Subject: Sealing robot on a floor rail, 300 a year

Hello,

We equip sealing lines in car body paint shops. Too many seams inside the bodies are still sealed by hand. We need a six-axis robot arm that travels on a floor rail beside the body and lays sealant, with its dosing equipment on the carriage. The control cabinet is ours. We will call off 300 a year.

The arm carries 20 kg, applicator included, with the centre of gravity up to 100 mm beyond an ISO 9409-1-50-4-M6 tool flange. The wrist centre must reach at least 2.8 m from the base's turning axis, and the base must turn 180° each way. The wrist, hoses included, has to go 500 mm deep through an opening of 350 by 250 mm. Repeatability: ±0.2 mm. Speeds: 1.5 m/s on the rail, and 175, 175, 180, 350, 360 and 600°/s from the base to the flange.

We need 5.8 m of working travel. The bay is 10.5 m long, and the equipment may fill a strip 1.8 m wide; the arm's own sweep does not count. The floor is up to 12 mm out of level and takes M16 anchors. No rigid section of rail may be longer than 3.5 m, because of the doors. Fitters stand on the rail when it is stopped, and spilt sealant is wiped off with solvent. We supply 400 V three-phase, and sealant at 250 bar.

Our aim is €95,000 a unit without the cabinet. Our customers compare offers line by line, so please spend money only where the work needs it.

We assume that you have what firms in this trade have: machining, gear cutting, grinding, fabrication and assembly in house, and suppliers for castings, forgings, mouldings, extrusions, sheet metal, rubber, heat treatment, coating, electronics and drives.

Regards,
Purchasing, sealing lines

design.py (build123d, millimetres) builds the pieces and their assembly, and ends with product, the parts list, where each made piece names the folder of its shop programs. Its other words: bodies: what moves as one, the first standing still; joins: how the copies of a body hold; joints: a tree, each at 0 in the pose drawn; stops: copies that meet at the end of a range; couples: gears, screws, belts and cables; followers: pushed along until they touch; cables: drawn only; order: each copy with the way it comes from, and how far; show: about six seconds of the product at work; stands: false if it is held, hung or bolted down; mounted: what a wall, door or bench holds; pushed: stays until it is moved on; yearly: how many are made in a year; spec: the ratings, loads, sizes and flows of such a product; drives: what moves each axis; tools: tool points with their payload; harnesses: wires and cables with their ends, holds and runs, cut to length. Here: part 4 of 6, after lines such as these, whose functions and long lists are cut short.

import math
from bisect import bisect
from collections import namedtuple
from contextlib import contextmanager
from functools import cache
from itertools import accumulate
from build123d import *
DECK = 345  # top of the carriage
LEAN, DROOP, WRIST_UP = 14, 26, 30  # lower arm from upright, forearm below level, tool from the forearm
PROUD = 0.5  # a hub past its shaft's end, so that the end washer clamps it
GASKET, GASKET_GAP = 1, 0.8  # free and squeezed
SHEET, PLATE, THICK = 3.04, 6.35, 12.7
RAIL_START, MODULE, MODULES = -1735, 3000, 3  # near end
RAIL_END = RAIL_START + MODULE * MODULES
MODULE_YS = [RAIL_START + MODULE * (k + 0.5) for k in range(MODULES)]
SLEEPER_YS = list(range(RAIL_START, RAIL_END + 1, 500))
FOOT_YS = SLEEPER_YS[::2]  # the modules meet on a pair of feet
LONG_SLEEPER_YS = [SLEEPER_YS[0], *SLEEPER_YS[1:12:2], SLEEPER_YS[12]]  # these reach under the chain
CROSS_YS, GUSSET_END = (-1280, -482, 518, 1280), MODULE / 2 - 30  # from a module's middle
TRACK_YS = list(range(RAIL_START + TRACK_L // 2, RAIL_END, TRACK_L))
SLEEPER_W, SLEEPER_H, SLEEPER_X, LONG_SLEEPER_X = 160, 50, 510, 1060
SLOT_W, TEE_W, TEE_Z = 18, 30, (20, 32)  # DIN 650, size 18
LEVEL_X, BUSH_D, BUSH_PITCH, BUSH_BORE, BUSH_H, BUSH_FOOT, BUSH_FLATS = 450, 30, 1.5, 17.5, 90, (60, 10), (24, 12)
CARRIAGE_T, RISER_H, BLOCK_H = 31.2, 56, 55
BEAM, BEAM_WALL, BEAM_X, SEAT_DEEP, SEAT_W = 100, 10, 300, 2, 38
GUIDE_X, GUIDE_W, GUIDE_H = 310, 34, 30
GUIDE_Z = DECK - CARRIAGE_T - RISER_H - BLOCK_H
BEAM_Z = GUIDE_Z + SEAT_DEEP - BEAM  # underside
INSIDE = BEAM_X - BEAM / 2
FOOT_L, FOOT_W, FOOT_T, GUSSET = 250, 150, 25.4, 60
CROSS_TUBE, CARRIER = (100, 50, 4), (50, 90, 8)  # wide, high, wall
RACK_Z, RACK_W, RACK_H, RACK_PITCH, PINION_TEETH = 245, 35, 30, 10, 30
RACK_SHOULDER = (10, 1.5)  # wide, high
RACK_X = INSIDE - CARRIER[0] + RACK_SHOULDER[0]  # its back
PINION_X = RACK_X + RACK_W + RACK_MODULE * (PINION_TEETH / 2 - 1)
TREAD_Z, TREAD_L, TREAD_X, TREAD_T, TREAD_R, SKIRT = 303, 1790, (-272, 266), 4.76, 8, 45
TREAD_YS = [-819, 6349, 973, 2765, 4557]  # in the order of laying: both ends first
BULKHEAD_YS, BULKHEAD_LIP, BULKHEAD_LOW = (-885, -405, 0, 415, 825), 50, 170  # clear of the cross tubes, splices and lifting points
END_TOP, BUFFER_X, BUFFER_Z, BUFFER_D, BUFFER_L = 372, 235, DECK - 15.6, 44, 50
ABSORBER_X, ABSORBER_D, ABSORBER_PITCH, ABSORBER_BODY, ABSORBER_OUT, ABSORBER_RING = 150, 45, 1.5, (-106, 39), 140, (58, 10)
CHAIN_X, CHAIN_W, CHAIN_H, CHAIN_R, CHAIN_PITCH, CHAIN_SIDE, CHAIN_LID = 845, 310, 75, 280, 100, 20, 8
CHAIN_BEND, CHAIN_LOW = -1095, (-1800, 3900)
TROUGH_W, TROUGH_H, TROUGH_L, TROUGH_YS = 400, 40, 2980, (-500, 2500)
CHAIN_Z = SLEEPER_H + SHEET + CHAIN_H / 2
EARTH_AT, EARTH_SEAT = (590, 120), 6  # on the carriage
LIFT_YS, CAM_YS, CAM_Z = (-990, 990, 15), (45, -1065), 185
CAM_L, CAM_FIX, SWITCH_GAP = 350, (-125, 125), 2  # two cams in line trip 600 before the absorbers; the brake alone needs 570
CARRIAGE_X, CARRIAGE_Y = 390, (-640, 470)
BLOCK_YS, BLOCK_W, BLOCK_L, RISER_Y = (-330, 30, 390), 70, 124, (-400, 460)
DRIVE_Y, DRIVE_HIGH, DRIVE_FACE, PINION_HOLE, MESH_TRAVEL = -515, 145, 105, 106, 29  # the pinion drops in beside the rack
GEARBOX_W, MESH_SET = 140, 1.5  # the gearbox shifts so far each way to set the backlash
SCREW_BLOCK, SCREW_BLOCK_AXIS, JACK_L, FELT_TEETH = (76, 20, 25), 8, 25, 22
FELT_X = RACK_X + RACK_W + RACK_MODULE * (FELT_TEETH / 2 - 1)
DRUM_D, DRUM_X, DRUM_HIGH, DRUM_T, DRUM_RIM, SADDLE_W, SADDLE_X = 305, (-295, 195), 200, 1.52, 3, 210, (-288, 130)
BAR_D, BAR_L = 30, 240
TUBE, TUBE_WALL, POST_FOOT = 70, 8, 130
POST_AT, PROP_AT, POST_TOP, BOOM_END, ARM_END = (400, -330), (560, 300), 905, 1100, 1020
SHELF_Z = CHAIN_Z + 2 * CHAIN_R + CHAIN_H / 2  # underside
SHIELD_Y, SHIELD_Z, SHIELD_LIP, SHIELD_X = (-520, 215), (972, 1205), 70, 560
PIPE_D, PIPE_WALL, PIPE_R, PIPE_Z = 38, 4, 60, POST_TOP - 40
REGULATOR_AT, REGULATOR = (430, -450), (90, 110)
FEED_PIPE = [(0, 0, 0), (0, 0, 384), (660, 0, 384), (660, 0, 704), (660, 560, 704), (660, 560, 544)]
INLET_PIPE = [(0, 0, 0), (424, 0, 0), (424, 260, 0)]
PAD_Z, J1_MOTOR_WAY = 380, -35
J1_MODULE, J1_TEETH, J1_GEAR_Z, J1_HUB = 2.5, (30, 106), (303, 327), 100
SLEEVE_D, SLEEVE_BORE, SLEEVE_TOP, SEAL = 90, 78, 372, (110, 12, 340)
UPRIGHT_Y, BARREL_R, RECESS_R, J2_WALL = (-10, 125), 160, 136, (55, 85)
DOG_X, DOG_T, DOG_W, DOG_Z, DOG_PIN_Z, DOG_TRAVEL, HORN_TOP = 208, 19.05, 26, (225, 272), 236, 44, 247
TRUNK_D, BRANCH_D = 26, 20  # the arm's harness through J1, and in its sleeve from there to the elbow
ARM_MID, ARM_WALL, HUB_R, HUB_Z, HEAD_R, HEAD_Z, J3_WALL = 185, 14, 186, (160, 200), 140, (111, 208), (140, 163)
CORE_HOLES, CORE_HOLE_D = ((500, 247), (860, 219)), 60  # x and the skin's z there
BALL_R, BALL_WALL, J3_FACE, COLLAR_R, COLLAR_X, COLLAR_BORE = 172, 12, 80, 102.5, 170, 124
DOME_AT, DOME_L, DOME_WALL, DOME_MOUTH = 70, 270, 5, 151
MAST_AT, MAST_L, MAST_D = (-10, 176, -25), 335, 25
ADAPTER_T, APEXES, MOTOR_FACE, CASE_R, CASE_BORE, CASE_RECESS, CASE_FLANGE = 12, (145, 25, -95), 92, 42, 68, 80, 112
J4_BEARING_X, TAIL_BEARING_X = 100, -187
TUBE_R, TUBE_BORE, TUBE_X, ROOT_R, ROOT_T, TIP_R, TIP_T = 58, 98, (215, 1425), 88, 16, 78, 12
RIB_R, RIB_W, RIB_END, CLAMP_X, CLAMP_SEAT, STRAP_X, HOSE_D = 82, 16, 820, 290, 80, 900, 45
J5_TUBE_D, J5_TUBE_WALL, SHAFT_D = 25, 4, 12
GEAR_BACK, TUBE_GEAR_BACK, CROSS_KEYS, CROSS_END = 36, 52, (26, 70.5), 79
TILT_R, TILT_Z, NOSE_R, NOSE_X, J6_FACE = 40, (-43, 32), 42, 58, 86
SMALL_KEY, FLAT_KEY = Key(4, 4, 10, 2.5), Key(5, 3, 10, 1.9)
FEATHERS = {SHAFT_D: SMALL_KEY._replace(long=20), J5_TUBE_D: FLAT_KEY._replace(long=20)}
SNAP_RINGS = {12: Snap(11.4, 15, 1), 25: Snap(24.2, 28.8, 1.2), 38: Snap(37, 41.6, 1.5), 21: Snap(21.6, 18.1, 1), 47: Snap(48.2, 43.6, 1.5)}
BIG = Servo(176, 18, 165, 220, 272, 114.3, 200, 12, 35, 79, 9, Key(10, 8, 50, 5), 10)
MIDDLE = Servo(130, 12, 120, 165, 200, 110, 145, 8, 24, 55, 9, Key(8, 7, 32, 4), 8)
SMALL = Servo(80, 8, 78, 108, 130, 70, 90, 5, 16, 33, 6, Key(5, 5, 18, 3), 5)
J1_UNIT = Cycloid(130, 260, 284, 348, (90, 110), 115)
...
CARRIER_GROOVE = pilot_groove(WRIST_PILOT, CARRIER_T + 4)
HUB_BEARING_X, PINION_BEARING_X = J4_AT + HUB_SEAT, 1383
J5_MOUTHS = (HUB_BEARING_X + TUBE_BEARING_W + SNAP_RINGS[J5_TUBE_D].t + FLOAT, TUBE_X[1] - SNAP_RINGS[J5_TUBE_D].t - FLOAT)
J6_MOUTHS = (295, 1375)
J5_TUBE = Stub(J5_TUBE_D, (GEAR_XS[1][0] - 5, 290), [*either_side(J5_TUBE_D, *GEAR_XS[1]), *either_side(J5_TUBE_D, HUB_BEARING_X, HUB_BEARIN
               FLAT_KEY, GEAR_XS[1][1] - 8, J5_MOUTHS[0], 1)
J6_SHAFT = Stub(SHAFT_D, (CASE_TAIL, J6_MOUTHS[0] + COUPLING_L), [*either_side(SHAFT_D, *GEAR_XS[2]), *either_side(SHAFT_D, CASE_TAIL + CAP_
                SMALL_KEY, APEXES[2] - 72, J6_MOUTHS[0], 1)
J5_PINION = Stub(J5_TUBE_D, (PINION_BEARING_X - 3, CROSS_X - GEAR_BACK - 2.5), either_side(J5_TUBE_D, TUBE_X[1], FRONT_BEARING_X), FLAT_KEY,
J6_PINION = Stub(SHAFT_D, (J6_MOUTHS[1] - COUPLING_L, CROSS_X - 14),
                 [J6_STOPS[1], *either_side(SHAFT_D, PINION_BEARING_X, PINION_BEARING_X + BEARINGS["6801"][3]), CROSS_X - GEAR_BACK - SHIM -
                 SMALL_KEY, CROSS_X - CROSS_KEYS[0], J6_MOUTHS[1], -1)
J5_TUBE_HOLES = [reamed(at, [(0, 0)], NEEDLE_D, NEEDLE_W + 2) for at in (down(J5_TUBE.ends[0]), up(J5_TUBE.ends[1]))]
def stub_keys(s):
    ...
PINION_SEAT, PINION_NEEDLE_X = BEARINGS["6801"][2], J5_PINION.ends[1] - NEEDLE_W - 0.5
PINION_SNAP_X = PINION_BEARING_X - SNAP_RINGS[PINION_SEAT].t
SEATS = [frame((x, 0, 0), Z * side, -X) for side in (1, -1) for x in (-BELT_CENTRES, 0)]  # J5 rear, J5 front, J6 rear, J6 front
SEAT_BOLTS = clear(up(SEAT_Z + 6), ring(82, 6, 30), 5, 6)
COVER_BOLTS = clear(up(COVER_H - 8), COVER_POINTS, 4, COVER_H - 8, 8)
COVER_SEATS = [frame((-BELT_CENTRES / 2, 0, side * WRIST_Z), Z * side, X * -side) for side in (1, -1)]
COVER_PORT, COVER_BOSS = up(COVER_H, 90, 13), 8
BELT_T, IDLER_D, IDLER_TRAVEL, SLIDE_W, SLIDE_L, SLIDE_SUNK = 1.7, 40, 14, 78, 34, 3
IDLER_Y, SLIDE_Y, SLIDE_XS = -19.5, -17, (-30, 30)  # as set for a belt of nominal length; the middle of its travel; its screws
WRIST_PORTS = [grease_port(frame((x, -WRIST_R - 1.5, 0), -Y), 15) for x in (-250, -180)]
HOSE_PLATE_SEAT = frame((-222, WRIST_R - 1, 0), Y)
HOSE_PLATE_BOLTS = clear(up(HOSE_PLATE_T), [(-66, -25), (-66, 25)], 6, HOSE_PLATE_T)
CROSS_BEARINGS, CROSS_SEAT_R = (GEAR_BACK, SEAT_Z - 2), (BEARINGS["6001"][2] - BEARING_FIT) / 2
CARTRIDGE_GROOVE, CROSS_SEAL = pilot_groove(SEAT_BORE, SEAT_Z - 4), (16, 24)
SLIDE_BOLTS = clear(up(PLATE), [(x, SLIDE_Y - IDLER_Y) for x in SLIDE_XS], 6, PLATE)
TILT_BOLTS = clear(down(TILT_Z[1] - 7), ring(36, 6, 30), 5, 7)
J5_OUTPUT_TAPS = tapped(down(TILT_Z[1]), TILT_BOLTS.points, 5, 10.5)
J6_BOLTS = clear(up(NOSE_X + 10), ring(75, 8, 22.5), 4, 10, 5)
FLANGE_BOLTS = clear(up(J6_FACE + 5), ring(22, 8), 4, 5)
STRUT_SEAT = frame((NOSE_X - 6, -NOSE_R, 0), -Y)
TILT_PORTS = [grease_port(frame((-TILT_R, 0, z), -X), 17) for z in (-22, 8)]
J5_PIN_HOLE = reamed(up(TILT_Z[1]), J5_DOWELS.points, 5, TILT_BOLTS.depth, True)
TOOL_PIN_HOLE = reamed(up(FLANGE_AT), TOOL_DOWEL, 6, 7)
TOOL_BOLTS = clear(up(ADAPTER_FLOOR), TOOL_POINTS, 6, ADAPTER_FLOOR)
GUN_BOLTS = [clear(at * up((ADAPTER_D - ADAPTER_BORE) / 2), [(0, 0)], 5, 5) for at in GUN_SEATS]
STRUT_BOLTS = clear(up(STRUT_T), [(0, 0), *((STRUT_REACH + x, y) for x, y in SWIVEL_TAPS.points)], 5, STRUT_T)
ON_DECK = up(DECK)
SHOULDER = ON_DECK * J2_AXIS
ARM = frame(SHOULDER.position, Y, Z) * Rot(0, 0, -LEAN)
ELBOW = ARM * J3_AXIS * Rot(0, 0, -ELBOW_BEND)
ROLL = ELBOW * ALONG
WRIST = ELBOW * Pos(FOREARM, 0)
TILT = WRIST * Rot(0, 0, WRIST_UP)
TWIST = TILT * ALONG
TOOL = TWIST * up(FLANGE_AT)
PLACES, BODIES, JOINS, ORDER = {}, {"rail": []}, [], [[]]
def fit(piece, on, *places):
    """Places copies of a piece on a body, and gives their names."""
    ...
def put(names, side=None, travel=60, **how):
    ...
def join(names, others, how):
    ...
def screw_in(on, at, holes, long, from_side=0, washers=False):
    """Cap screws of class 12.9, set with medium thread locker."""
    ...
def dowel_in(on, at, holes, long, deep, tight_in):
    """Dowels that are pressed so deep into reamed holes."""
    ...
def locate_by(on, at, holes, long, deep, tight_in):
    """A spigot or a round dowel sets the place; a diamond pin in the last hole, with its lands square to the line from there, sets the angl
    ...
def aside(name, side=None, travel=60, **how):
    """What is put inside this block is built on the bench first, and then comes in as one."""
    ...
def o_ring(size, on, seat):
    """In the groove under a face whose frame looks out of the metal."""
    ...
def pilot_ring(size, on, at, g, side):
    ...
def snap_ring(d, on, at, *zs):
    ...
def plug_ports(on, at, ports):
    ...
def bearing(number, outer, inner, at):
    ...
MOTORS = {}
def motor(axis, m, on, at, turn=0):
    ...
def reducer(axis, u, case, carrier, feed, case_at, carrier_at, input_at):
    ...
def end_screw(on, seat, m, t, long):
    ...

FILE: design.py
def build_module(middle, last):
    """MAG fillet welds. A module's near end lies on the last one's feet."""
    near = put(fit("Beam", "rail", Pos(-BEAM_X, middle, BEAM_Z)), Z if last else None)
    feet = [y - middle for y in FOOT_YS if abs(y - middle) <= MODULE / 2][bool(last):]
    cross = put(fit("Cross tube", "rail", *(frame((0, middle + y, BEAM_Z + CROSS_TUBE[1] / 2), X) for y in CROSS_YS)), X)
    far = put(fit("Beam", "rail", Pos(BEAM_X, middle, BEAM_Z) * Rot(0, 0, 180)), X)
    join(cross, near + far, "weld")
    for beam, turn in ((near, 180), (far, 0)):
        lugs = join(put(fit("Foot", "rail", *(Pos(0, middle + y, BEAM_Z) * Rot(0, 0, turn) * up(-FOOT_T, LEVEL_X) * Rot(0, 0, 180) for y in feet)), -Z), beam, "weld")
        sides = [Pos(0, middle + max(-GUSSET_END, min(y, GUSSET_END)), BEAM_Z) * Rot(0, 0, turn) for y in feet]
        gussets = join(put(fit("Gusset", "rail", *(at * frame((BEAM_X + BEAM / 2, PLATE / 2, 0), -Y) for at in sides)), Z), beam, "weld")
        JOINS.extend([*pair, "weld"] for pair in zip(gussets, lugs))
    walls = [y + k for y in TREAD_YS for k in BULKHEAD_YS if abs(y + k - middle) < MODULE / 2]
    carrier = join(put(fit("Rack carrier", "rail", Pos(RACK_X, middle, RACK_Z)), Z, 160), far, "weld")
    join(put(fit("Bulkhead", "rail", *(Pos(0, y, TREAD_Z - TREAD_T) for y in walls)), Z, 250), near + carrier, "weld")
    for side, *beams in zip((-1, 1), last, near + far):
        seat, (bolts, pins) = frame((side * INSIDE, middle - MODULE / 2, BEAM_Z + SPLICE_HIGH), X * -side), SPLICE.holes
        put(fit("Splice plate", "rail", seat), way(seat))
        for beam, points in zip(beams, (pins.points[:2], pins.points[2:])):
            dowel_in("rail", seat, pins._replace(points=points), 20, THICK + BEAM_WALL, [beam])
        screw_in("rail", seat, bolts, 25)
    return near + far


def build_rail():
    put(fit("Sleeper", "rail", *(Pos(0, y) for y in SLEEPER_YS if y not in LONG_SLEEPER_YS)) + fit("Long sleeper", "rail", *(Pos(0, y) for y in LONG_SLEEPER_YS)))
    for side in (1, -1):
        put(fit("T-bolt", "rail", *(Pos(side * LEVEL_X, y, TEE_Z[1]) for y in FOOT_YS)), -X, 1100)
    jacks = [(side * LEVEL_X, y) for y in FOOT_YS for side in (-1, 1)]
    ends = [frame((0, y, BUFFER_Z), inward, Z.cross(inward)) for y, inward in ((RAIL_START, Y), (RAIL_END, -Y))]
    with aside("frame", Z, 200):
        beams = [[]]
        for middle in MODULE_YS:
            beams.append(build_module(middle, beams[-1]))
        for pair, seat in zip((beams[1], beams[-1]), ends):
            join(put(fit("End plate", "rail", seat * up(-END_PLATE.t)), -way(seat)), pair, "weld")
        put(fit("Levelling bush", "rail", *(Pos(*p, SLEEPER_H) for p in jacks)), -Z, 100)
    put(fit("Lock nut", "rail", *(Pos(*p, BEAM_Z) for p in jacks)), Z, 70)
    put(fit("Anchor nut", "rail", *(Pos(*p, SLEEPER_H + BUSH_H) for p in jacks)), Z, 30)
    # The slings of a module stand on both sides of its centre of gravity, along the rail and across it.
    for near, far, k in zip(PLACES["Beam"][::2], PLACES["Beam"][1::2], (0, 0, 2)):
        for side, ys in [(far * BEAM_OUTER, LIFT_YS[:2]), (near * BEAM_OUTER, LIFT_YS[k:k + 1]), *[(near * BEAM_INNER, LIFT_YS[1:2])] * (k == 0)]:
            put(fit("Lifting point", "rail", *(side * Pos(y, 0) for y in ys)), path=[way(side) * 20, Y * 40, Z * 200])
    for y, k in zip(MODULE_YS[::2], CAM_YS):
        for half in spaced(2 * CAM_L, CAM_L):
            seat = frame((BEAM_X + BEAM / 2, y - k + half, CAM_Z - 4), X)
            put(fit("Limit cam", "rail", seat), X, 20)
            screw_in("rail", seat, CAM.holes[0], 16)
    for y in TRACK_YS:  # each is pushed against its shoulder while it is screwed down
        for piece, at, bolts in (("Guide", Pos(-GUIDE_X, y, GUIDE_Z), GUIDE_BOLTS), ("Guide", Pos(GUIDE_X, y, GUIDE_Z), GUIDE_BOLTS), ("Rack", Pos(RACK_X, y, RACK_Z), RACK_BOLTS)):
            put(fit(piece, "rail", at), Z, 150)
            screw_in("rail", at, bolts, 30)
        dowel_in("rail", PLACES["Rack"][-1], RACK_DOWELS, 35, RACK_H + CARRIER[2] - RACK_SHOULDER[1], [f"Rack-{len(PLACES['Rack'])}"])
    for seat in ends:
        put(fit("Shock absorber", "rail", *(seat * Pos(*p) for p in END_PLATE.holes[0].points)), way(seat), 110)
        put(fit("Absorber nut", "rail", *(seat * down(-END_PLATE.t, *p) for p in END_PLATE.holes[0].points)), -way(seat), 90)
    for k, at in enumerate(Pos(0, y, TREAD_Z) for y in TREAD_YS):
        put(fit("Tread plate", "rail", at), path=[Z * 150] if k > 1 else [Z * 2, Y * (ABSORBER_OUT, -ABSORBER_OUT)[k], Z * 150])  # the end ones slide in under the absorbers
        screw_in("rail", at, TREAD_BOLTS, 12)
    for at in (Pos(CHAIN_X, y, SLEEPER_H) for y in TROUGH_YS):
        put(fit("Trough", "rail", at), Z)
        screw_in("rail", at, TROUGH_BOLTS, 16)
    put(fit("Chain lower run", "rail", Pos(CHAIN_X, 0, CHAIN_Z)) + fit("Chain upper run", "carriage", Pos(CHAIN_X, CHAIN_BEND, CHAIN_Z + CHAIN_R)), Z)
    screw_in("rail", Pos(CHAIN_X, 0, CHAIN_Z), CHAIN_BOLTS, 25)
    put(fit("Chain nut", "rail", *(Pos(CHAIN_X, TROUGH_YS[1], SLEEPER_H) * CHAIN_ANCHOR.at * down(-SHEET, *p) for p in CHAIN_FIX)), -Z, 12)


GEARBOX = Pos(PINION_X, DRIVE_Y, DECK)
DOSER = Pos(PROP_AT[0], 0, SHELF_Z + TUBE)
REGULATOR_SEAT = Pos(*REGULATOR_AT, DECK)
PIPE_ENDS = {"Feed pipe": REGULATOR_SEAT * Pos(*FEED_AT) * frame(FEED_PIPE[-1], -Z), "Inlet pipe": REGULATOR_SEAT * Pos(*INLET_AT) * frame(INLET_PIPE[-1], Y)}
EARTHS = {"rail": Pos(CHAIN_X, SLEEPER_YS[12], SLEEPER_H) * Pos(*TROUGH_FIX[1]), "carriage": Pos(*EARTH_AT, DECK)}
SWITCH = ON_DECK * POINTER_SEATS[1] * Pos(*SWITCH_AT)
FELT = Pos(FELT_X, CARRIAGE_Y[0] - SCREW_BLOCK_AXIS, DECK + PINION_Z)


def in_rack(y, teeth):
    """The turn at which a wheel at y meshes with the rack."""
    return Rot(0, 0, 180 + (y - RAIL_START) % RACK_PITCH * 360 / (teeth * RACK_PITCH))


def build_carriage():
    on = "carriage"
    for y in BLOCK_YS[::-1]:
        put(fit("Guide block", on, *(Pos(side * GUIDE_X, y, GUIDE_Z) for side in (-1, 1))), -Y, y - RAIL_START + 100)
    put(fit("Riser", on, *(Pos(side * GUIDE_X, 0, GUIDE_Z + BLOCK_H) for side in (-1, 1))), Z)
    with aside("carriage plate", Z):
        deck = put(fit("Carriage", on, ON_DECK))
        locate_by(on, ON_DECK, CARRIAGE_DOWELS, 30, CARRIAGE_DOWELS.depth, deck)
    screw_in(on, ON_DECK, CARRIAGE_BOLTS, 85)
    bar = ON_DECK * BAR_SEAT
    put(fit("Bumper stud", on, bar * up(BAR_STUD)), Y, 30)
    put(fit("Bumper bar", on, bar), Y, 30)
    put(fit("Buffer", on, bar * up(BAR_L)), Y, 20)
    for seat in POINTER_SEATS:
        put(fit("Switch finger", on, ON_DECK * seat), way(seat), 20)
        screw_in(on, ON_DECK * seat, POINTER.holes[0], 16)
    put(fit("Limit switch", on, SWITCH), X, 40)
    mesh = GEARBOX * in_rack(DRIVE_Y, PINION_TEETH)
    with aside("rail drive", path=[X * MESH_TRAVEL, Z * 150]):
        put(fit("Rail gearbox", on, GEARBOX) + fit("Rail gearbox output", "rail pinion", mesh) + fit("Rail gearbox input", "rail rotor", GEARBOX * GEARBOX_IN))
        put(fit("Rail pinion", "rail pinion", mesh * up(PINION_Z)), -Z)
        end_screw("rail pinion", mesh * down(PINION_Z), 8, 3, 20)
    put(fit("Screw block", on, ON_DECK * JACK_SEAT), Z)
    screw_in(on, ON_DECK * JACK_SEAT, SCREW_BLOCK_HOLES[0], 40)
    put(fit("Set screw", on, GEARBOX * frame((GEARBOX_W / 2 + JACK_L, 0, SCREW_BLOCK_AXIS), X)), X, 30)
    screw_in(on, GEARBOX, GEARBOX_BOLTS, 30, washers=True)
    with aside("felt wheel", X, 150):
        put(fit("Screw block", on, ON_DECK * FELT_SEAT))
        put(fit("Felt wheel axle", on, ON_DECK * FELT_SEAT * SCREW_BLOCK_HOLES[1].at) + fit("Felt wheel", "felt wheel", FELT * in_rack(FELT.position.Y, FELT_TEETH)), -Z, 15)
    screw_in(on, ON_DECK * FELT_SEAT, SCREW_BLOCK_HOLES[0], 40)
    put(motor("rail", MIDDLE, on, GEARBOX * GEARBOX_IN), -X, 80)
    screw_in(on, GEARBOX * GEARBOX_IN, motor_bolts(MIDDLE), 25)
    put(fit("Lubricator", on, Pos(*LUBRICATOR_AT, DECK)), Z)
    screw_in(on, Pos(*LUBRICATOR_AT, DECK), LUBRICATOR_BOLTS, 20)
    for bonded, at in EARTHS.items():
        put(fit("Earth stud", bonded, at), Z, 20)


def build_process_unit():
    on = "carriage"
    boom, arm = (frame((BOOM_FROM, POST_AT[1], z), X) for z in (PIPE_Z, SHELF_Z + TUBE / 2))
    with aside("process frame", Z, 100):  # MAG fillet welds
        foot = put(fit("Post plate", on, Pos(*POST_AT, DECK)))
        post = join(put(fit("Post", on, Pos(*POST_AT, DECK + THICK)), Z), foot, "weld")
        lower = join(put(fit("Chain arm", on, arm), X), post, "weld")
        upper = join(put(fit("Boom", on, boom), X), post, "weld")
        along = frame((PROP_AT[0], SHELF_FROM, SHELF_Z + TUBE / 2), Y, -X)
        shelf = join(put(fit("Shelf", on, along), Y), lower, "weld")
        leg = join(put(fit("Shelf leg", on, Pos(*PROP_AT, DECK + THICK)), -Z), shelf, "weld")
        join(put(fit("Post plate", on, Pos(*PROP_AT, DECK)), -Z), leg, "weld")
        for tube, end in ((post, Pos(*POST_AT, POST_TOP)), (upper, boom * up(BOOM_L)), (lower, arm * up(CHAIN_ARM_L)), (shelf, along * up(SHELF_L))):
            join(put(fit("Post cap", on, end), way(end)), tube, "weld")
    for at in (POST_AT, PROP_AT):
        screw_in(on, Pos(*at, DECK), POST_BOLTS, 30)
    screw_in(on, PLACES["Chain upper run"][0], CHAIN_TOP_BOLTS, 25)
    cable_clamp("leg", 5, on, Pos(*PROP_AT, DECK + THICK) * LEG_TAP.at)
    put(fit("Doser cylinder", on, DOSER) + fit("Doser drive", on, DOSER), Z)
    screw_in(on, DOSER, DOSER_BOLTS, 20)
    put(fit("Shield", on, Pos(SHIELD_X, 0, SHIELD_Z[0])), Z)
    screw_in(on, Pos(SHIELD_X, 0, SHIELD_Z[0]), SHIELD_BOLTS, 12)
    with aside("regulator", Z):
        put(fit("Regulator", on, REGULATOR_SEAT))
        outlet, inlet = (put(fit("Stud coupling", on, REGULATOR_SEAT * port.at), way(port.at), 30) for port in REGULATOR_PORTS)
    screw_in(on, REGULATOR_SEAT, REGULATOR_BOLTS, 30)
    clips = put(fit("Pipe clip", on, *(boom * BOOM_HOLES[0].at * Pos(*p) for p in BOOM_HOLES[0].points)), -Y, 20)
    inlet_clip = put(fit("Inlet clip", on, Pos(*INLET_CLIP_AT, DECK)), Z, 20)
    join(join(put(fit("Feed pipe", on, REGULATOR_SEAT * Pos(*FEED_AT)), Z), outlet, "crimp"), clips, "clamp")
    join(join(put(fit("Inlet pipe", on, REGULATOR_SEAT * Pos(*INLET_AT)), X, 130), inlet, "crimp"), inlet_clip, "clamp")
    for pipe_name, end in PIPE_ENDS.items():
        join(put(fit("Pipe union", on, end), way(end), 30), [pipe_name + "-1"], "crimp")


def build_drum():
    on, floor_at, axis = "carriage", Pos(0, DRIVE_Y, DECK), frame((0, DRIVE_Y, DECK + DRUM_HIGH), X)
    with aside("drum", -X, 600):  # TIG welds
        floor = put(fit("Drum floor", on, floor_at))
        ends = join(put(fit("Saddle end", on, *(floor_at * frame((x, 0, PLATE), X) for x in (SADDLE_X[0], SADDLE_X[1] - SHEET))), Z), floor, "weld")
        sides = join(put(fit("Saddle side", on, *(floor_at * frame((SADDLE_X[0], y, PLATE), -Y) for y in (SHEET - SADDLE_W / 2, SADDLE_W / 2))), Z), floor, "weld")
        shell = join(put(fit("Drum shell", on, axis * up(DRUM_X[0]) * Rot(0, 0, -90)), Z), ends + sides, "weld")
        lid = join(put(fit("Drum lid", on, axis * up(DRUM_X[0] - SHEET)), -X), shell, "weld")
        join(put(fit("Drum back", on, axis * up(DRUM_X[1])), X), shell, "weld")
        join(put(fit("Rating plate", on, axis * down(DRUM_X[0] - SHEET)), -X), lid, "glue")
    screw_in(on, floor_at, DRUM_FLOOR.holes[0], 20)


J1_SEAT = ON_DECK * BASE_SEAT
DOG = ON_DECK * frame((DOG_X + DOG_T / 2, 0, 0), Z, Y)
PANEL = ON_DECK * PLATE_AT
BOARD_SEAT = PANEL * down(-STANDOFF, *BOARD_AT)
CLAMPS = {}


def retain(parts, seat):
    """A light press fit, wetted with retaining compound so that its loosest pairing holds too."""
    return join(join(parts, seat, "press"), seat, "glue")


def cable_clamp(name, inside, on, seat):
    CLAMPS[name] = (put(fit(f"Cable clamp {inside}", on, seat), way(seat), 12)[0], seat * up(CABLE_REACH))


def hose_clamp(name, on, seat):
    put(fit("Hose clamp", on, seat), way(seat), 12)
    CLAMPS[name] = (on, seat * up(CLAMP_REACH))


def cable_stay(name, at, bolts, tap, inside, *way_in):
    with aside(name + " stay", *way_in):
        put(fit(name + " cable stay", "turret", ON_DECK * at))
        cable_clamp(name + " stay", inside, "turret", ON_DECK * at * tap.at)
    screw_in("turret", ON_DECK * at, bolts, 20)


def build_swivel():
    gear = ON_DECK * up(J1_GEAR_Z[0]) * Rot(0, 0, J1_MOTOR_WAY + 180 / J1_TEETH[1])
    with aside("swivel", Z, 100):
        reducer("J1", J1_UNIT, "turret", "carriage", "J1 input", J1_SEAT, J1_SEAT, gear * up(-J1_GEAR_SEAT))
        put(fit("J1 centre gear", "J1 input", gear), Z)
        screw_in("J1 input", gear, J1_GEAR_BOLTS, 35)
        put(o_ring(CASE_RING, "turret", J1_SEAT * up(J1_UNIT.faces[1])), Z, 80)
        with aside("turret", Z, 100):
            turret = put(fit("Turret", "turret", ON_DECK))
            locate_by("turret", ON_DECK, J2_PIN_HOLE, 24, J2_PIN_HOLE.depth, turret)
            join(put(fit("Sleeve seal", "turret", ON_DECK * up(SEAL[2])), -Z, 90), turret, "press")
            put(fit("Striker", "turret", ON_DECK * STRIKER_SEAT), -Z)
            screw_in("turret", ON_DECK * STRIKER_SEAT, STRIKER_BOLTS, 30)
        screw_in("turret", J1_SEAT, CASE_BOLTS[J1_UNIT], 40)
        put(o_ring(SLEEVE_RING, "carriage", J1_SEAT * SLEEVE_TAPS.at), -Z)
        put(fit("Cable sleeve", "carriage", ON_DECK * up(SLEEVE_Z)), -Z, 240)
        screw_in("carriage", ON_DECK * up(SLEEVE_Z), SLEEVE_BOLTS, 16)
        put(o_ring(J1_RING, "carriage", J1_SEAT * FLIP), -Z)
        with aside("base", -Z, 150):
            base = put(fit("Base", "carriage", ON_DECK))
            locate_by("carriage", ON_DECK, J1_PIN_HOLE, 24, J1_PIN_HOLE.depth, base)
            guide = put(fit("Dog guide", "carriage", ON_DECK * DOG_SEAT), Z)
            screw_in("carriage", ON_DECK * DOG_SEAT, DOG_GUIDE_BOLTS, 35)
            put(fit("Stop dog", "stop dog", DOG), Z)
            dowel_in("carriage", ON_DECK * DOG_SEAT, DOG_GUIDE.holes[1], DOG_PIN[1], HORN_X + DOG_PIN[1] / 2, guide)
        screw_in("carriage", ON_DECK, BASE_DECK_BOLTS, 45)
        put(fit("Clamp post", "carriage", ON_DECK * BASE_CLAMP_TAP.at), -Z, 12)
        cable_clamp("base", TRUNK_D, "carriage", ON_DECK * BASE_CLAMP_TAP.at * CLAMP_POST_TAP.at)
    screw_in("carriage", ON_DECK, BASE_FEET, 60, 120)
    seat, pinion = ON_DECK * J1_MOTOR, ON_DECK * up(PAD_Z - BIG.reach - PROUD, *J1_MOTOR_XY) * Rot(0, 0, J1_MOTOR_WAY + 180)
    with aside("J1 motor", Z, 120):
        put(motor("J1", BIG, "turret", seat, 90 - J1_MOTOR_WAY - 180))
        put(o_ring(PILOT_RING, "turret", seat), -Z, 100)
        put(fit("J1 pinion", "J1 rotor", pinion), -Z, 90)
        end_screw("J1 rotor", pinion * FLIP, 10, 3, 20)
    screw_in("turret", seat, motor_bolts(BIG), 35)
    skirt = ON_DECK * Rot(0, 0, SKIRT_WAY)
    put(fit("Turret skirt", "turret", skirt), way(skirt, X))
    for bolts in SKIRT_BOLTS:
        screw_in("turret", skirt, bolts, 16)
    put(fit("Grease nipple", "turret", ON_DECK * TURRET_GREASE.at), Z, 15)
    put(fit("Blanking plug", "turret", ON_DECK * TURRET_VENT.at), Z, 15)
    put(fit("Stop pad", "turret", ON_DECK * STOP_SEAT), way(STOP_SEAT), 20)
    for piece, z in (("Bumper stud", BAR_STUD), ("Stop post", 0), ("Stop pad", REAR_STOP_L)):
        put(fit(piece, "turret", ON_DECK * REAR_STOP_SEAT * up(z)), Z, 30)
    cable_stay("J1", J1_STAY, STAY_BOLTS, J1_STAY_TAP, TRUNK_D, Z, 30)


def build_panel():
    with aside("connector panel", way(PANEL), 70):
        put(fit("Connector plate", "carriage", PANEL))
        for at in SOCKET_ATS:
            put(fit("Base socket", "carriage", PANEL * up(PANEL_T, *at)), way(PANEL), 30)
            screw_in("carriage", PANEL * up(PANEL_T, *at), SOCKET_BOLTS, 10)
        put(fit("Standoff", "carriage", *(BOARD_SEAT * up(-STANDOFF, *p) for p in BOARD_BOLTS.points)), -way(PANEL), 10)
        put(fit("Backup board", "carriage", BOARD_SEAT), -way(PANEL), 20)
        screw_in("carriage", BOARD_SEAT, BOARD_BOLTS._replace(d=3), 6)
    screw_in("carriage", PANEL, PLATE_BOLTS, 12)
    put(fit("Lead socket", "turret", ON_DECK * LEAD_SEAT), -Y, 20)
    screw_in("turret", ON_DECK * LEAD_SEAT, LEAD_BOLTS, 12)
    put(fit("Lead plug", "turret", ON_DECK * LEAD_SEAT), -Y, 20)


J3_SEAT = ARM * J3_AXIS * down(J3_WALL[0])
J3_MOTOR = ARM * J3_AXIS * frame((0, 0, J3_WALL[1]), -Z, Y)


def build_lower_arm():
    seat, case, drive = SHOULDER * up(J2_WALL[1]), ARM * up(J2_WALL[1]), SHOULDER * up(J2_WALL[0])
    with aside("lower arm", path=[Y * 70, Z * 500]):
        reducer("J2", J2_UNIT, "lower arm", "turret", "J2 rotor", case, seat, seat)
        put(o_ring(CASE_RING, "lower arm", case * up(J2_UNIT.faces[1])), Y, 80)
        put(o_ring(PILOT_RING, "turret", seat * FLIP), -Y)
        with aside("arm casting", Y, 100):
            arm = put(fit("Lower arm", "lower arm", ARM))
            locate_by("lower arm", ARM, J3_PIN_HOLE, 24, J3_PIN_HOLE.depth, arm)
            join(put(fit("Core plug", "lower arm", *(ARM * up(z, x, 12) for x, z in CORE_HOLES)), Y, 30), arm, "press")
        screw_in("lower arm", case, CASE_BOLTS[J2_UNIT], 40)
        for pad in J3_STOP_SEATS:
            put(fit("Stop pad", "lower arm", ARM * pad), way(ARM * pad), 20)
    screw_in("turret", ON_DECK, J2_CARRIER_BOLTS, 50)
    put(o_ring(PILOT_RING, "turret", drive), -Y, 100)
    put(motor("J2", BIG, "turret", drive), -Y, 160)
    screw_in("turret", drive, motor_bolts(BIG), 40)
    cable_stay("J2", J2_STAY, J2_STAY_BOLTS, J2_STAY_TAP, BRANCH_D, Y, 200)
    for name, at in zip(("hub", "back", "neck"), ARM_CABLE_SEATS):
        cable_clamp(name, BRANCH_D, "lower arm", ARM * at)
    low, high = (ARM * at for at in ARM_HOSE_SEATS)
    hose_clamp("arm low", "lower arm", low)
    put(fit("Hose post", "lower arm", high), way(high), 20)
    hose_clamp("arm high", "lower arm", high * HOSE_POST_TAP.at)


def key_in(key, d, z, on, at, shaft):
    seat = at * key_at(d, key, z)
    join(put(fit(f"{'Feather key' if key in FEATHERS.values() else 'Key'} {key.wide}x{key.high}", on, seat), way(seat), 8), shaft, "press")


SHAFTS = ELBOW * frame((0, 0, 0), X, -Z)  # keys toward the motors
SHAFT_GEARS = [ELBOW * frame((x, 0, 0), -X, -Z) for x in APEXES]
AHEAD = way(ROLL)


def stub_key(s, k, on, shaft):
    key, x = stub_keys(s)[k]
    key_in(key, s.d, x, on, SHAFTS, shaft)


def angular_gear(name, s, on, at, shaft):
    """Pressed on from behind, between two snap rings, while the press backs the shaft's front end."""
    snap_ring(s.d, on, SHAFTS, s.snaps[1])
    stub_key(s, 0, on, shaft)
    join(put(fit(name, on, at), -AHEAD), shaft, "press")
    snap_ring(s.d, on, SHAFTS, s.snaps[0])

def build_elbow_shafts(unit):
    """The J4 reducer with all three wrist shafts."""
    feed = put(fit("J4 reducer case", "elbow", unit) + fit("J4 reducer output", "forearm", unit) + fit("J4 reducer input", "J4 input", SHAFTS * up(J4_AT)))[2:]
    put(o_ring(WRIST_RING, "elbow", unit * FLIP), -AHEAD, 140)
    outer, inner = bearing("6008", "elbow", "J4 input", ROLL * up(J4_BEARING_X))
    put(join(outer, ["Gear case-1"], "glue") + join(inner, feed, "press"), -AHEAD, 80)  # the outer ring slides home, with retaining compound
    retain(put(fit("Needle bearing 25", "J4 input", ROLL * up(J4_STUB_X)), -AHEAD, 20), feed)
    join(put(fit("J4 input gear", "J4 input", SHAFT_GEARS[0]), -AHEAD), feed, "press")
    snap_ring(J4_STUB, "J4 input", SHAFTS, J4_SNAP_X)
    with aside("J4 hub", AHEAD):
        hub = put(fit("J4 hub", "forearm", unit))
        locate_by("forearm", unit, HUB_DOWELS, 16, HUB_FLANGE[1], hub)
    screw_in("forearm", unit, HUB_BOLTS, 16)
    with aside("J5 tube", AHEAD, 330):
        tube = put(fit("J5 tube", "J5 tube", SHAFTS))
        for holes in J5_TUBE_HOLES:
            retain(put(fit("Needle bearing 12", "J5 tube", SHAFTS * holes.at * FLIP), way(SHAFTS * holes.at), 20), tube)
        snap_ring(J5_TUBE_D, "J5 tube", SHAFTS, J5_TUBE.snaps[2])
        outer, inner = bearing("6005", "forearm", "J5 tube", ROLL * up(HUB_BEARING_X))
        put(outer + inner, AHEAD)
        snap_ring(J5_TUBE_D, "J5 tube", SHAFTS, J5_TUBE.snaps[3])
        stub_key(J5_TUBE, 1, "J5 tube", tube)
    snap_ring(TUBE_SEAT, "forearm", SHAFTS, HUB_BEARING_X + TUBE_BEARING_W)
    angular_gear("J5 tube gear", J5_TUBE, "J5 tube", SHAFT_GEARS[1], tube)
    shaft = put(fit("J6 shaft", "J6 shaft", SHAFTS), AHEAD, 500)
    angular_gear("J6 shaft gear", J6_SHAFT, "J6 shaft", SHAFT_GEARS[2], shaft)
    snap_ring(SHAFT_D, "J6 shaft", SHAFTS, *J6_SHAFT.snaps[3:])
    stub_key(J6_SHAFT, 1, "J6 shaft", shaft)


def build_elbow():
    on, adapter, unit, tail = "elbow", ROLL * up(COLLAR_X), ROLL * up(J4_AT), ROLL * down(CASE_TAIL)
    with aside("elbow", -Y, 150):
        put(fit("Elbow housing", on, ELBOW))
        with aside("J4 adapter", AHEAD, 30):
            put(fit("J4 adapter", on, adapter))
            pilot_ring(ADAPTER_RING, on, adapter, ADAPTER_GROOVE, -AHEAD)
        with aside("gear case", path=[AHEAD * -70, way(ELBOW * SLANT) * 300]):
            put(fit("Gear case", on, ELBOW))
            plug_ports(on, ELBOW, GEAR_CASE_PORTS)
        screw_in(on, adapter, GEAR_CASE_BOLTS, 20)
        put(fit("J4 outer ring", on, unit) + fit("J4 inner ring", "forearm", unit), AHEAD)
        screw_in(on, unit, J4_BOLTS, 45)
        with aside("J4 reducer", AHEAD, 450):
            build_elbow_shafts(unit)
        screw_in(on, unit, J4_UNIT_BOLTS, 25)
        outer, inner = bearing("6001", on, "J6 shaft", ROLL * down(TAIL_BEARING_X))
        put(outer + inner, -AHEAD, 15)
        snap_ring(SHAFT_D, "J6 shaft", SHAFTS, J6_SHAFT.snaps[2])
        put(o_ring(CAP_RING, on, tail), -AHEAD, 10)
        put(fit("Tail cap", on, tail), -AHEAD, 10)
        screw_in(on, tail, CAP_BOLTS, 12)
        half_tooth = 180 / ANGULAR.teeth
        for axis, seat, apex in zip(("J4", "J5", "J6"), WRIST_MOTORS, MOTOR_AXES):
            with aside(axis + " motor", way(ELBOW * SLANT), 250):
                put(motor(axis, SMALL, on, ELBOW * seat, 90 - half_tooth))
                put(o_ring(WRIST_RING, on, ELBOW * seat), way(ELBOW * seat))
                put(fit("Wrist motor gear", axis + " rotor", ELBOW * apex * Rot(0, 0, half_tooth)), way(ELBOW * seat))
                end_screw(axis + " rotor", ELBOW * seat * up(SMALL.reach + PROUD), 5, 1.5, 10)
            screw_in(on, ELBOW * seat, motor_bolts(SMALL), 16)
        pin_ring = ELBOW * down(J3_WALL[0])
        put(o_ring(J3_RING, on, pin_ring * up(J3_UNIT.faces[1])), Y, 20)
        with aside("J3 reducer", Y):
            reducer("J3", J3_UNIT, on, "lower arm", "J3 rotor", pin_ring, J3_SEAT, J3_MOTOR * up(J3_WALL[1] - J3_WALL[0]))
        screw_in(on, pin_ring, CASE_BOLTS[J3_UNIT], 35)
        put(o_ring(PILOT_RING, "lower arm", J3_SEAT * FLIP), Y, 30)
    screw_in("lower arm", ARM, J3_CARRIER_BOLTS, 40, washers=True)
    put(o_ring(PILOT_RING, "lower arm", J3_MOTOR), Y)
    put(motor("J3", MIDDLE, "lower arm", J3_MOTOR), Y, 120)
    screw_in("lower arm", J3_MOTOR, motor_bolts(MIDDLE), 30)
    for seat in ELBOW_PADS:
        put(fit("Blanking plug", on, ELBOW * seat), way(ELBOW * seat), 15)
    mast = ELBOW * MAST_SEAT
    with aside("mast", way(mast)):
        foot = put(fit("Mast foot", on, mast))
        join(put(fit("Hose mast", on, mast * up(PLATE)), way(mast)), foot, "weld")  # TIG fillet
    screw_in(on, mast, MAST_BOLTS, 16)
    hose_clamp("mast", on, mast * up(PLATE + MAST_L) * Rot(0, 0, 50))


def build_drive_tubes():
    """Bonded with epoxy in a jig that centres the couplings; J6's tube stays captive in J5's."""
    for axis, on, mouths in (("J6", "J6 shaft", J6_MOUTHS), ("J5", "J5 tube", J5_MOUTHS)):
        tube = put(fit(axis + " drive tube", on, SHAFTS), AHEAD if axis == "J5" else None, 1200)
        for x, side in zip(mouths, (1, -1)):
            join(put(fit(axis + " coupling", on, SHAFTS * frame((0, 0, x), Z * side)), AHEAD * -side, 20), tube, "glue")


def mitre_pinion(name, s, on, shaft):
    snap_ring(s.d, on, SHAFTS, s.snaps[-1])
    put(fit(f"Shim {s.d}", on, SHAFTS * up(s.snaps[-1] + SNAP_RINGS[s.d].t)), AHEAD, 30)
    stub_key(s, 0, on, shaft)
    retain(put(fit(name, on, ELBOW * frame((CROSS_X, 0, 0), -X, -Z)), AHEAD), shaft)


def build_wrist_pinions():
    on, at = "forearm", ROLL * up(TUBE_X[1])
    carrier = put(fit("Bearing carrier", on, at))
    pilot_ring(WRIST_RING, on, at, CARRIER_GROOVE, AHEAD)
    join(put(fit("Carrier seal", on, at * up(TUBE_BEARING_W + 2)), -AHEAD, 30), carrier, "press")
    with aside("J5 pinion", AHEAD, 120):
        sleeve = put(fit("J5 pinion sleeve", "J5 tube", SHAFTS))
        retain(put(fit("Needle bearing 12", "J5 tube", SHAFTS * up(PINION_NEEDLE_X)), AHEAD, 20), sleeve)
        outer, inner = bearing("6005", on, "J5 tube", ROLL * down(FRONT_BEARING_X))
        put(join(outer, carrier, "glue") + join(inner, sleeve, "press"), AHEAD, 30)  # the outer ring slides home, with retaining compound
        mitre_pinion("Tube mitre gear", J5_PINION, "J5 tube", sleeve)
    outer, inner = bearing("6005", on, "J5 tube", at)
    put(join(outer, carrier, "press") + join(inner, sleeve, "press"), -AHEAD)  # pressed on both rings at once
    snap_ring(J5_TUBE_D, "J5 tube", SHAFTS, J5_PINION.snaps[0])
    stub_key(J5_PINION, 1, "J5 tube", sleeve)
    with aside("J6 pinion", AHEAD, 170):
        shaft = put(fit("J6 pinion shaft", "J6 shaft", SHAFTS))
        mitre_pinion("Small mitre gear", J6_PINION, "J6 shaft", shaft)
    snap_ring(SHAFT_D, "J6 shaft", SHAFTS, J6_PINION.snaps[2])
    outer, inner = bearing("6801", "J5 tube", "J6 shaft", ROLL * up(PINION_BEARING_X))
    put(outer + inner, -AHEAD)
    snap_ring(PINION_SEAT, "J5 tube", SHAFTS, PINION_SNAP_X)
    snap_ring(SHAFT_D, "J6 shaft", SHAFTS, *J6_PINION.snaps[:2])
    stub_key(J6_PINION, 1, "J6 shaft", shaft)


def build_forearm():
    on = "forearm"
    with aside("drive tubes", AHEAD, 100):
        build_drive_tubes()
    with aside("forearm casting", AHEAD, 1250):
        arm = put(fit("Forearm", on, ELBOW))
        locate_by(on, ELBOW, TIP_DOWEL_HOLES, 16, 11, arm)
    screw_in(on, ELBOW, ROOT_BOLTS, 40, 80, washers=True)
    with aside("wrist pinions", AHEAD, 100):
        build_wrist_pinions()


def build_cross_shaft(on, seat, gear, turn, trunnion=False):
    at, out = seat * Rot(0, 0, turn), way(seat)
    with aside(on, out, 90):
        housing = put(fit("Bearing cartridge", "forearm", seat))
        if not trunnion:
            pilot_ring(CARTRIDGE_RING, "forearm", seat, CARTRIDGE_GROOVE, -out)
        join(put(fit("Cross shaft seal", "forearm", seat * down(CROSS_BEARINGS[1] - 1.5)), out, 30), housing, "press")
        rings = [bearing("6001", "forearm", on, seat * up(z)) for z in CROSS_BEARINGS]
        put(join(rings[0][0], housing, "press") + rings[0][1], -out, 20)
        put(fit("Bearing spacer", on, seat), out, 30)
        put(join(rings[1][0], housing, "press") + rings[1][1], out, 20)
        with aside(on + " gear", -out, 80):
            shaft = put(fit("Cross shaft", on, at))
            key_in(SMALL_KEY, SHAFT_D, CROSS_KEYS[0], on, at, shaft)
            retain(put(fit(gear, on, at), out, 80), shaft)
        join(rings[0][1] + rings[1][1], shaft, "press")
        key_in(SMALL_KEY, SHAFT_D, CROSS_KEYS[1], on, at, shaft)
    screw_in("forearm", seat, SEAT_BOLTS, 16)
    return on, at


def build_belt_drive(seat, shafts, second, belt):
    """The slack belt is hung round both pulleys on the bench; they go onto their shafts together, and the idler comes last. second: the second shaft's pulley."""
    slide = seat * up(-SLIDE_SUNK, 0, IDLER_Y)
    put(fit("Tensioner slide", "forearm", slide), way(seat), 25)
    with aside(shafts[0][0] + " belt", way(seat), 30):
        put([name for pulley, (on, at) in zip(("Pulley", second), shafts) for name in fit(pulley, on, at)])
        put(fit(belt, "forearm", seat), in_place="wound")
    for on, at in shafts:
        end_screw(on, at * up(CROSS_END), 4, 1.5, 10)
    put(fit("Tension roller", "forearm", slide * up(PLATE)), way(seat), 25)
    screw_in("forearm", slide, SLIDE_BOLTS, 16, washers=True)


def build_wrist():
    on, seats, out = "forearm", [WRIST * at for at in SEATS], way(TWIST)
    put(fit("Wrist body", on, WRIST), AHEAD, 150)
    screw_in(on, ELBOW, TIP_BOLTS, 30, 80)
    plug_ports(on, WRIST, WRIST_PORTS)
    with aside("tilt housing", out, 150):
        housing = put(fit("Tilt housing", "tilt", TILT))
        locate_by("tilt", TILT, J5_PIN_HOLE, 10, 5, housing)
        outer, inner = bearing("6808", "tilt", on, seats[3] * up(GEAR_BACK))
        put(join(outer, housing, "press") + inner, way(seats[3]), 20)  # the trunnion slides into it
        plug_ports("tilt", TILT, TILT_PORTS)
    with aside("J5 reducer", Y):
        put(fit("J5 reducer case", on, seats[1]) + fit("J5 reducer output", "tilt", TILT) + fit("J5 reducer input", "J5 input", seats[1]))
        put(o_ring(J5_RING, "tilt", TILT * J5_OUTPUT_TAPS.at), -Y)
    screw_in(on, seats[1], SEAT_BOLTS, 16)
    screw_in("tilt", TILT, TILT_BOLTS, 16)
    shafts = [("J5 input", seats[1]), build_cross_shaft("J5 cross shaft", seats[0], "Large mitre gear", 180 / LARGE_MITRE.teeth),
              build_cross_shaft("J6 rear cross shaft", seats[2], "Small mitre gear", 180 / SMALL_MITRE.teeth),
              build_cross_shaft("J6 front cross shaft", seats[3], "Small mitre gear", 180 / SMALL_MITRE.teeth - WRIST_UP, True)]
    for seat, pair, second, belt in zip((WRIST * at for at in COVER_SEATS), (shafts[:2], shafts[2:]), ("Pulley", "J6 front pulley"), ("Belt", "J6 belt")):
        build_belt_drive(seat, pair, second, belt)
        put(fit("Cover gasket", on, seat * up((GASKET_GAP - GASKET) / 2)), way(seat), 30)
        put(fit("Wrist cover", on, seat * up(GASKET_GAP)), way(seat), 30)
        screw_in(on, seat * up(GASKET_GAP), COVER_BOLTS, 25)
    feed = TILT * frame((0, 0, 0), X, -Z)
    with aside("J6 reducer", out, 80):
        parts = put(fit("J6 reducer case", "tilt", TWIST) + fit("J6 reducer output", "flange", TWIST) + fit("J6 reducer input", "J6 input", feed))
        put(o_ring(J6_RING, "tilt", TWIST * down(NOSE_X)), -out)
        retain(put(fit("Small mitre gear", "J6 input", feed), -out, 40), parts[2:])
    screw_in("tilt", TWIST, J6_BOLTS, 16)
    with aside("tool flange", out, 20):
        flange = put(fit("Tool flange", "flange", TWIST))
        locate_by("flange", TWIST, TOOL_PIN_HOLE, 12, 6, flange)
    screw_in("flange", TWIST, FLANGE_BOLTS, 12)
    put(fit("Tool adapter", "flange", TOOL), out, 20)
    screw_in("flange", TOOL, TOOL_BOLTS, 20)
    gun = put(fit("Applicator", "flange", TOOL) + fit("Applicator swivel", "tilt", TOOL), out, 40)
    for bolts in GUN_BOLTS:
        screw_in("flange", TOOL, bolts, 12)
    put(fit("Swivel strut", "tilt", TILT * STRUT_SEAT), way(TILT * STRUT_SEAT), 30)
    screw_in("tilt", TILT * STRUT_SEAT, STRUT_BOLTS, 12)
    join(put(fit("Paper wrap", "flange", TOOL), out, 380), gun[:1], "glue")  # taped on for transport, and torn off before work
    seat = WRIST * HOSE_PLATE_SEAT
    put(fit("Hose plate", on, seat), way(seat))
    screw_in(on, seat, HOSE_PLATE_BOLTS, 12)
    hose_clamp("wrist", on, WRIST * COVER_SEATS[0] * up(GASKET_GAP) * COVER_PORT)
    put(fit("Blanking plug", on, WRIST * COVER_SEATS[1] * up(GASKET_GAP) * COVER_PORT), -Y, 15)
    hose_clamp("root", on, ELBOW * HOSE_SEAT)
    join(put(fit("Hose strap", on, ROLL * up(STRAP_X)), in_place="wound"), ["Forearm-1"], "clamp")  # laid round and buckled


for build in (build_rail, build_carriage, build_swivel, build_lower_arm, build_elbow, build_forearm, build_wrist, build_panel, build_process_unit, build_drum):
    build()
DOME_SEAT = ELBOW * SLANT * up(DOME_AT)
put(fit("Gland", "elbow", ELBOW * GLAND_SEAT), way(ELBOW * GLAND_SEAT), 20)
put(fit("Dome gasket", "elbow", DOME_SEAT * up((GASKET_GAP - GASKET) / 2)), way(DOME_SEAT), 300)
put(fit("Dome", "elbow", DOME_SEAT * up(GASKET_GAP)), way(DOME_SEAT), 300)
screw_in("elbow", DOME_SEAT * up(GASKET_GAP), DOME_BOLTS, 70)


# ================================================================ wiring
# The controller stands in a cabinet of its own, with the fuses, the drives and the stop circuit that cuts them; its cables enter at the chain's fixed end.
#   400 V three-phase, one drive for each motor. At the joints' rated torque: J1 16 A, J2 20 A, J3 and the rail 9 A, J4 to J6 and the doser 2 A; three times that for a second.
#   All motors are wound for 1.2 N m/A and 72 V at 1000 rpm, which is 360 V at their full speed.
#   24 V from the brake relays: 1 A for each brake, in the motor's power plug; 0.1 A for the rail's limit switch, on a two-channel safety input.
#   24 V, 0.1 A for each of the doser's three pilot valves, and for its pressure sensor.
#   5 V (5.2 at the cabinet, for the drop on the way), 0.15 A for each encoder, with its RS-485 pair; 4.5 V from the backup board's cells keeps the arm's turn counts.
#   The arm's motors and brakes hang on base socket X1, and its encoders on X2 by way of the backup board.
#   Rail and carriage are bonded to the cabinet by earth wires of their own.
AMPS = {"J1": 16, "J2": 20, "J3": 9, "J4": 2, "J5": 2, "J6": 2, "rail": 9, "doser": 2}
ARM_AXES = list(AMPS)[:6]
BRAKE_MM2, CHAIN_BRAKE_MM2 = 0.25, 1  # the brakes' cores in the arm, and on the long way through the chain
ENCODER_COLOURS = ("red", "black", "green", "yellow", "orange", "grey")
PLUGS = {BIG: ("M23 6", "M12 8"), MIDDLE: ("M23 6", "M12 8"), SMALL: ("Mini-Fit 2x3", "Micro-Fit 2x3")}
X2_CORES = [("+5V", "red", 0.9), ("GND", "black", 0.9), *((f"{axis}_{line}", colour, 0.02) for axis in ARM_AXES for line, colour in zip("AB", ENCODER_COLOURS[2:]))]


def power_cores(axis, brake=BRAKE_MM2):
    """Net, section, colour and current, in the order of the motor's pins."""
    mm2 = {20: 6, 16: 4, 9: 1.5, 2: 0.5}[AMPS[axis]]
    return [*((f"{axis}_{phase}", mm2, colour, AMPS[axis]) for phase, colour in zip("UVW", ("black", "brown", "grey"))),
            (f"{axis}_PE", mm2, "green-yellow", 0), (f"{axis}_BRAKE", brake, "red", 1), (f"{axis}_BRAKE_0V", brake, "blue", 1)]


def encoder_cores(axis):
    return list(zip(("+5V", "GND", f"{axis}_A", f"{axis}_B", "VBAT", "GND"), ENCODER_COLOURS, (0.15, 0.15, 0.02, 0.02, 0.001, 0.001)))


def motor_wires(axis, start, end, first=0, thickest=6):
    return [[net, f"{start}.{first + k}", f"{end}.{k}", f"{min(mm2, thickest)} mm2 {colour} flex 600 V", amps] for k, (net, mm2, colour, amps) in enumerate(power_cores(axis), 1)]


def cable(kind, d, start, end, cores, first=0, last=0):
    return {"kind": kind, "d": d, "from": start, "to": end, "cores": [[net, str(first + k), str(last + k), colour, amps] for k, (net, colour, amps) in enumerate(cores, 1)]}


def encoder_cable(axis, start, end, **pins):
    return cable("6x0.14 screened robot cable", 4.5, start, end, encoder_cores(axis), **pins)


def motor_cable(axes, d, start, end):
    cores = [(net, f"{colour} {mm2} mm2", amps) for axis in axes for net, mm2, colour, amps in power_cores(axis, CHAIN_BRAKE_MM2)]
    return cable(f"{len(cores)}x1.5 screened chain cable", d, start, end, cores)


def end_at(on, by, at, **more):
    return {"on": on, "by": by, "at": at.position, "out": way(at), "row": way(at).cross(more.get("exit", way(at, -Y))), **more}


def contacts(on, at, count, across, pitch):
    """The contacts behind a socket."""
    rows = math.ceil(count / across)
    return end_at(on, "solder", at, pins={str(k + 1): spot(at, pitch * (k % across - (across - 1) / 2), pitch * (k // across - (rows - 1) / 2)) for k in range(count)})


def motor_ends(axis, **more):
    m, at, parts = MOTORS[axis]
    return {f"{axis} {use}": end_at(part, plug, at * frame(mouth, X), keyed="by its length and label", **more) for use, part, plug, mouth in zip(("power", "encoder"), parts[2:], PLUGS[m], motor_sockets(m))}


def clamped(*names):
    return {name: {"by": CLAMPS[name][0], "at": CLAMPS[name][1].position, "along": way(CLAMPS[name][1], X)} for name in names}


def led(at, *points):
    return [spot(at, *p) for p in points]


SOCKETS = [PANEL * up(PANEL_T, *at) for at in SOCKET_ATS]
GLAND = ELBOW * GLAND_SEAT
ARM_HARNESS = {
    "name": "Arm", "after": "Hose strap-1",
    "ends": {"X1": contacts("Base socket-1", SOCKETS[0] * down(-SOCKET_BACK), 36, 9, 6),
             "lead": contacts("Lead socket-1", ON_DECK * LEAD_SEAT * down(-8), 12, 4, 4),
             **{f"board {axis}": {"board": "Backup board-1", "ref": axis, "keyed": "by its label"} for axis in ARM_AXES},
             **motor_ends("J1", exit=-X), **motor_ends("J3", exit=way(ARM, -X)),
             **{name: end for axis in ARM_AXES[3:] for name, end in motor_ends(axis).items()}},
    "holds": {**clamped("base", "J1 stay", "J2 stay", "hub", "back", "neck"),
              "gland": {"by": "Gland-1", "at": spot(GLAND, 0, 0, 6), "along": way(GLAND)}},
    # Through J1 the wires hang loose and greased, and take its twist over 480 along the axis; outside the castings they are sheathed in closed PUR sleeve.
    "runs": [{"via": ["X1", 320, "base"], "cover": "braid"}, *([f"board {axis}", 300, "base"] for axis in ARM_AXES),  # the panel comes out for a change of cells
             ["base", 675, *led(ON_DECK, (50, 0, 60), (0, 0, 130), (0, 0, 370)), "J1 stay"],
             {"via": ["J1 stay", 150, spot(ON_DECK, 72, 58, 612), "J1 power"], "cover": "sleeve"},
             ["J1 stay", 130, "J1 encoder"],
             {"via": ["J1 stay", 520, *led(ON_DECK, (40, -20, 650), (10, -15, 560), (-25, 20, 490), (-72, 38, 470), (-140, 50, 460), (-125, 55, 415)), "lead"], "cover": "sleeve"},
             {"via": ["J1 stay", 880, *led(ON_DECK, (60, 45, 675), (115, 70, 630), (130, 85, 540), (135, 140, 475), (130, 220, 470), (120, 320, 490), (90, 400, 460), (0, 385, 410)), "J2 stay"], "cover": "sleeve"},
             {"via": ["J2 stay", 595, spot(ARM, 60, 20, 350), "hub"], "cover": "sleeve"},
             {"via": ["hub", 380, *led(ARM, (450, 90, 285), (540, 135, 225)), "back"], "cover": "sleeve"},
             {"via": ["back", 395, *led(ARM, (740, 115, 235), (850, 10, 255)), "neck"], "cover": "sleeve"},
             {"via": ["neck", 230, "J3 power"], "cover": "sleeve"},
             ["neck", 245, "J3 encoder"],
             {"via": ["neck", 1060, *led(ARM, (970, 190, 240), (1170, 290, 160), (1400, 210, 90), (1450, 100, 66)), "gland"], "cover": "sleeve"},
             *({"via": ["gland", long, f"{axis} power"], "cover": "braid"} for axis, long in zip(ARM_AXES[3:], (240, 220, 280))),
             *(["gland", long, f"{axis} encoder"] for axis, long in zip(ARM_AXES[3:], (255, 250, 315)))],
    "wires": [wire for k, axis in enumerate(ARM_AXES) for wire in motor_wires(axis, "X1", "lead" if axis == "J2" else f"{axis} power", 6 * k)],
    "cables": [encoder_cable(axis, "board J2", "lead", last=6) if axis == "J2" else encoder_cable(axis, f"board {axis}", f"{axis} encoder") for axis in ARM_AXES]}
J2_LEAD = {
    "name": "J2 lead",
    "ends": {"plug": end_at("Lead socket-1", "M23 12", ON_DECK * LEAD_SEAT * up(LEAD_PLUG_L), drawn="Lead plug-1", amps=28, mm2=4), **motor_ends("J2")},
    "holds": {"fork": {"at": spot(ON_DECK, -120, -170, 440), "along": [-0.2, -0.5, 0.8]}},
    "runs": [{"via": ["plug", 115, "fork"], "cover": "sleeve"}, {"via": ["fork", 90, "J2 power"], "cover": "sleeve"}, ["fork", 135, "J2 encoder"]],
    "wires": motor_wires("J2", "plug", "J2 power", thickest=4),  # alone and in free air
    "cables": [encoder_cable("J2", "plug", "J2 encoder", first=6)]}
PANEL_LINK = {
    "name": "Panel link", "after": "Screw M3x6-4",
    "ends": {"X2": contacts("Base socket-2", SOCKETS[1] * down(-SOCKET_BACK), len(X2_CORES), 7, 6), "board": {"board": "Backup board-1", "ref": "J7"}},
    "runs": [{"via": ["X2", 100, "board"], "cover": "twisted"}],
    "wires": [[net, f"X2.{k}", f"board.{k}", f"AWG24 {colour}", amps] for k, (net, colour, amps) in enumerate(X2_CORES, 1)]}
CHAIN_BUNDLE, CABINET_LEADS = 40, 9
CHAIN_ENDS = [Vector(CHAIN_X, y + TONGUE / 2, z - CHAIN_H / 4 + CHAIN_BUNDLE / 2) for y, z in ((CHAIN_LOW[1], CHAIN_Z), (CHAIN_BEND + CHAIN_TOP, CHAIN_Z + 2 * CHAIN_R))]
CHAIN_CUT = round(sum(end.Y - CHAIN_BEND for end in CHAIN_ENDS) + math.pi * CHAIN_R)
CHAIN_HARNESS = {
    "name": "Chain", "after": "Inlet pipe-1",
    "ends": {**{f"cabinet {k + 1}": {"by": "open", "at": CHAIN_ENDS[0] + Vector(x, 500, 0), "out": -Y} for k, x in enumerate(spaced(24 * CABINET_LEADS, 24))},
             **{f"{on} earth": {"on": f"Earth stud-{k + 1}", "by": "ring M6", "at": spot(at, 0, 0, EARTH_SEAT), "out": -Y if k else Y, "row": Z} for k, (on, at) in enumerate(EARTHS.items())},
             **{f"X{k + 1}": end_at(f"Base socket-{k + 1}", "heavy-duty 40", at * up(SOCKET_H), keyed="by coding pins") for k, at in enumerate(SOCKETS)},
             **motor_ends("rail", exit=X),
             "doser": end_at("Doser drive-1", "M23 6", DOSER * DOSER_SOCKETS[0], keyed="by its length and label"),
             **{name: end_at("Doser drive-1", "M12 8", DOSER * at, keyed="by its length and label") for name, at in zip(("valves", "doser encoder"), DOSER_SOCKETS[1:])},
             "switch": end_at("Limit switch-1", "M12 4", SWITCH * up(36))},
    "holds": {"fixed": {"tie": "Chain lower run-1", "at": CHAIN_ENDS[0], "along": -Y}, "moving": {"tie": "Chain upper run-1", "at": CHAIN_ENDS[1], "along": -Y},
              **clamped("leg")},
    "runs": [*([f"cabinet {k + 1}", 525, "fixed"] for k in range(CABINET_LEADS)), ["rail earth", 620, [960, 4420, 75], "fixed"],
             {"via": ["fixed", CHAIN_CUT, "moving"], "chain": True, "in": "Chain upper run-1"},
             ["moving", 660, [740, -70, 560], "X1"], ["moving", 720, [760, -50, 500], "X2"],
             ["moving", 1125, [700, -130, 620], [350, -230, 610], [290, -460, 610], "rail power"],
             ["moving", 1150, [700, -160, 650], [330, -240, 650], [270, -460, 650], [100, -490, 630], "rail encoder"],
             ["moving", 600, [780, -110, 520], [620, 20, 380], "carriage earth"],
             ["moving", 980, [760, 100, 720], [680, 400, 880], "doser"], ["moving", 960, [790, 100, 720], [720, 380, 880], "valves"],
             ["moving", 1050, [740, 110, 690], [620, 420, 860], "doser encoder"],
             ["moving", 880, [740, 200, 640], [590, 370, 600], "leg", 360, [555, 410, 330], "switch"]],
    "wires": [["PE", f"cabinet 7.{k + 1}", f"{on} earth.1", "6 mm2 green-yellow flex"] for k, on in enumerate(EARTHS)],
    "cables": [motor_cable(ARM_AXES, 24, "cabinet 1", "X1"),
               cable("14x0.25 screened chain cable, green", 10, "cabinet 2", "X2", [(net, colour + " 1.5 mm2" * (amps > 0.5), amps) for net, colour, amps in X2_CORES]),
               motor_cable(["rail"], 11, "cabinet 3", "rail power"), cable("6x0.25 screened chain cable, green", 6.5, "cabinet 4", "rail encoder", encoder_cores("rail")),
               motor_cable(["doser"], 9, "cabinet 5", "doser"), cable("6x0.25 screened chain cable, green", 6.5, "cabinet 9", "doser encoder", encoder_cores("doser")),
               cable("6x0.25 chain cable, green", 6, "cabinet 8", "valves", [(net, colour, 0.1) for net, colour in zip(("+24V", "0V", "NEEDLE_1", "NEEDLE_2", "NEEDLE_3", "PRESSURE"), ENCODER_COLOURS)]),
               cable("4x0.25 chain cable", 4.8, "cabinet 6", "switch", [("+24V", "brown", 0.1), ("LIMIT_2", "white", 0.01), ("0V", "blue", 0.1), ("LIMIT_1", "black", 0.01)])]}
HARNESSES = [PANEL_LINK, ARM_HARNESS, J2_LEAD, CHAIN_HARNESS]


def through(name, sense=1):
    on, at = CLAMPS[name]
    return [on, at.position, way(at, X) * sense]


def passing(on, at, point, heading):
    return [on, spot(at, *point), way(at, heading)]


def hose(d, finish, *points):
    return {"d": d, "finish": finish, "through": points}
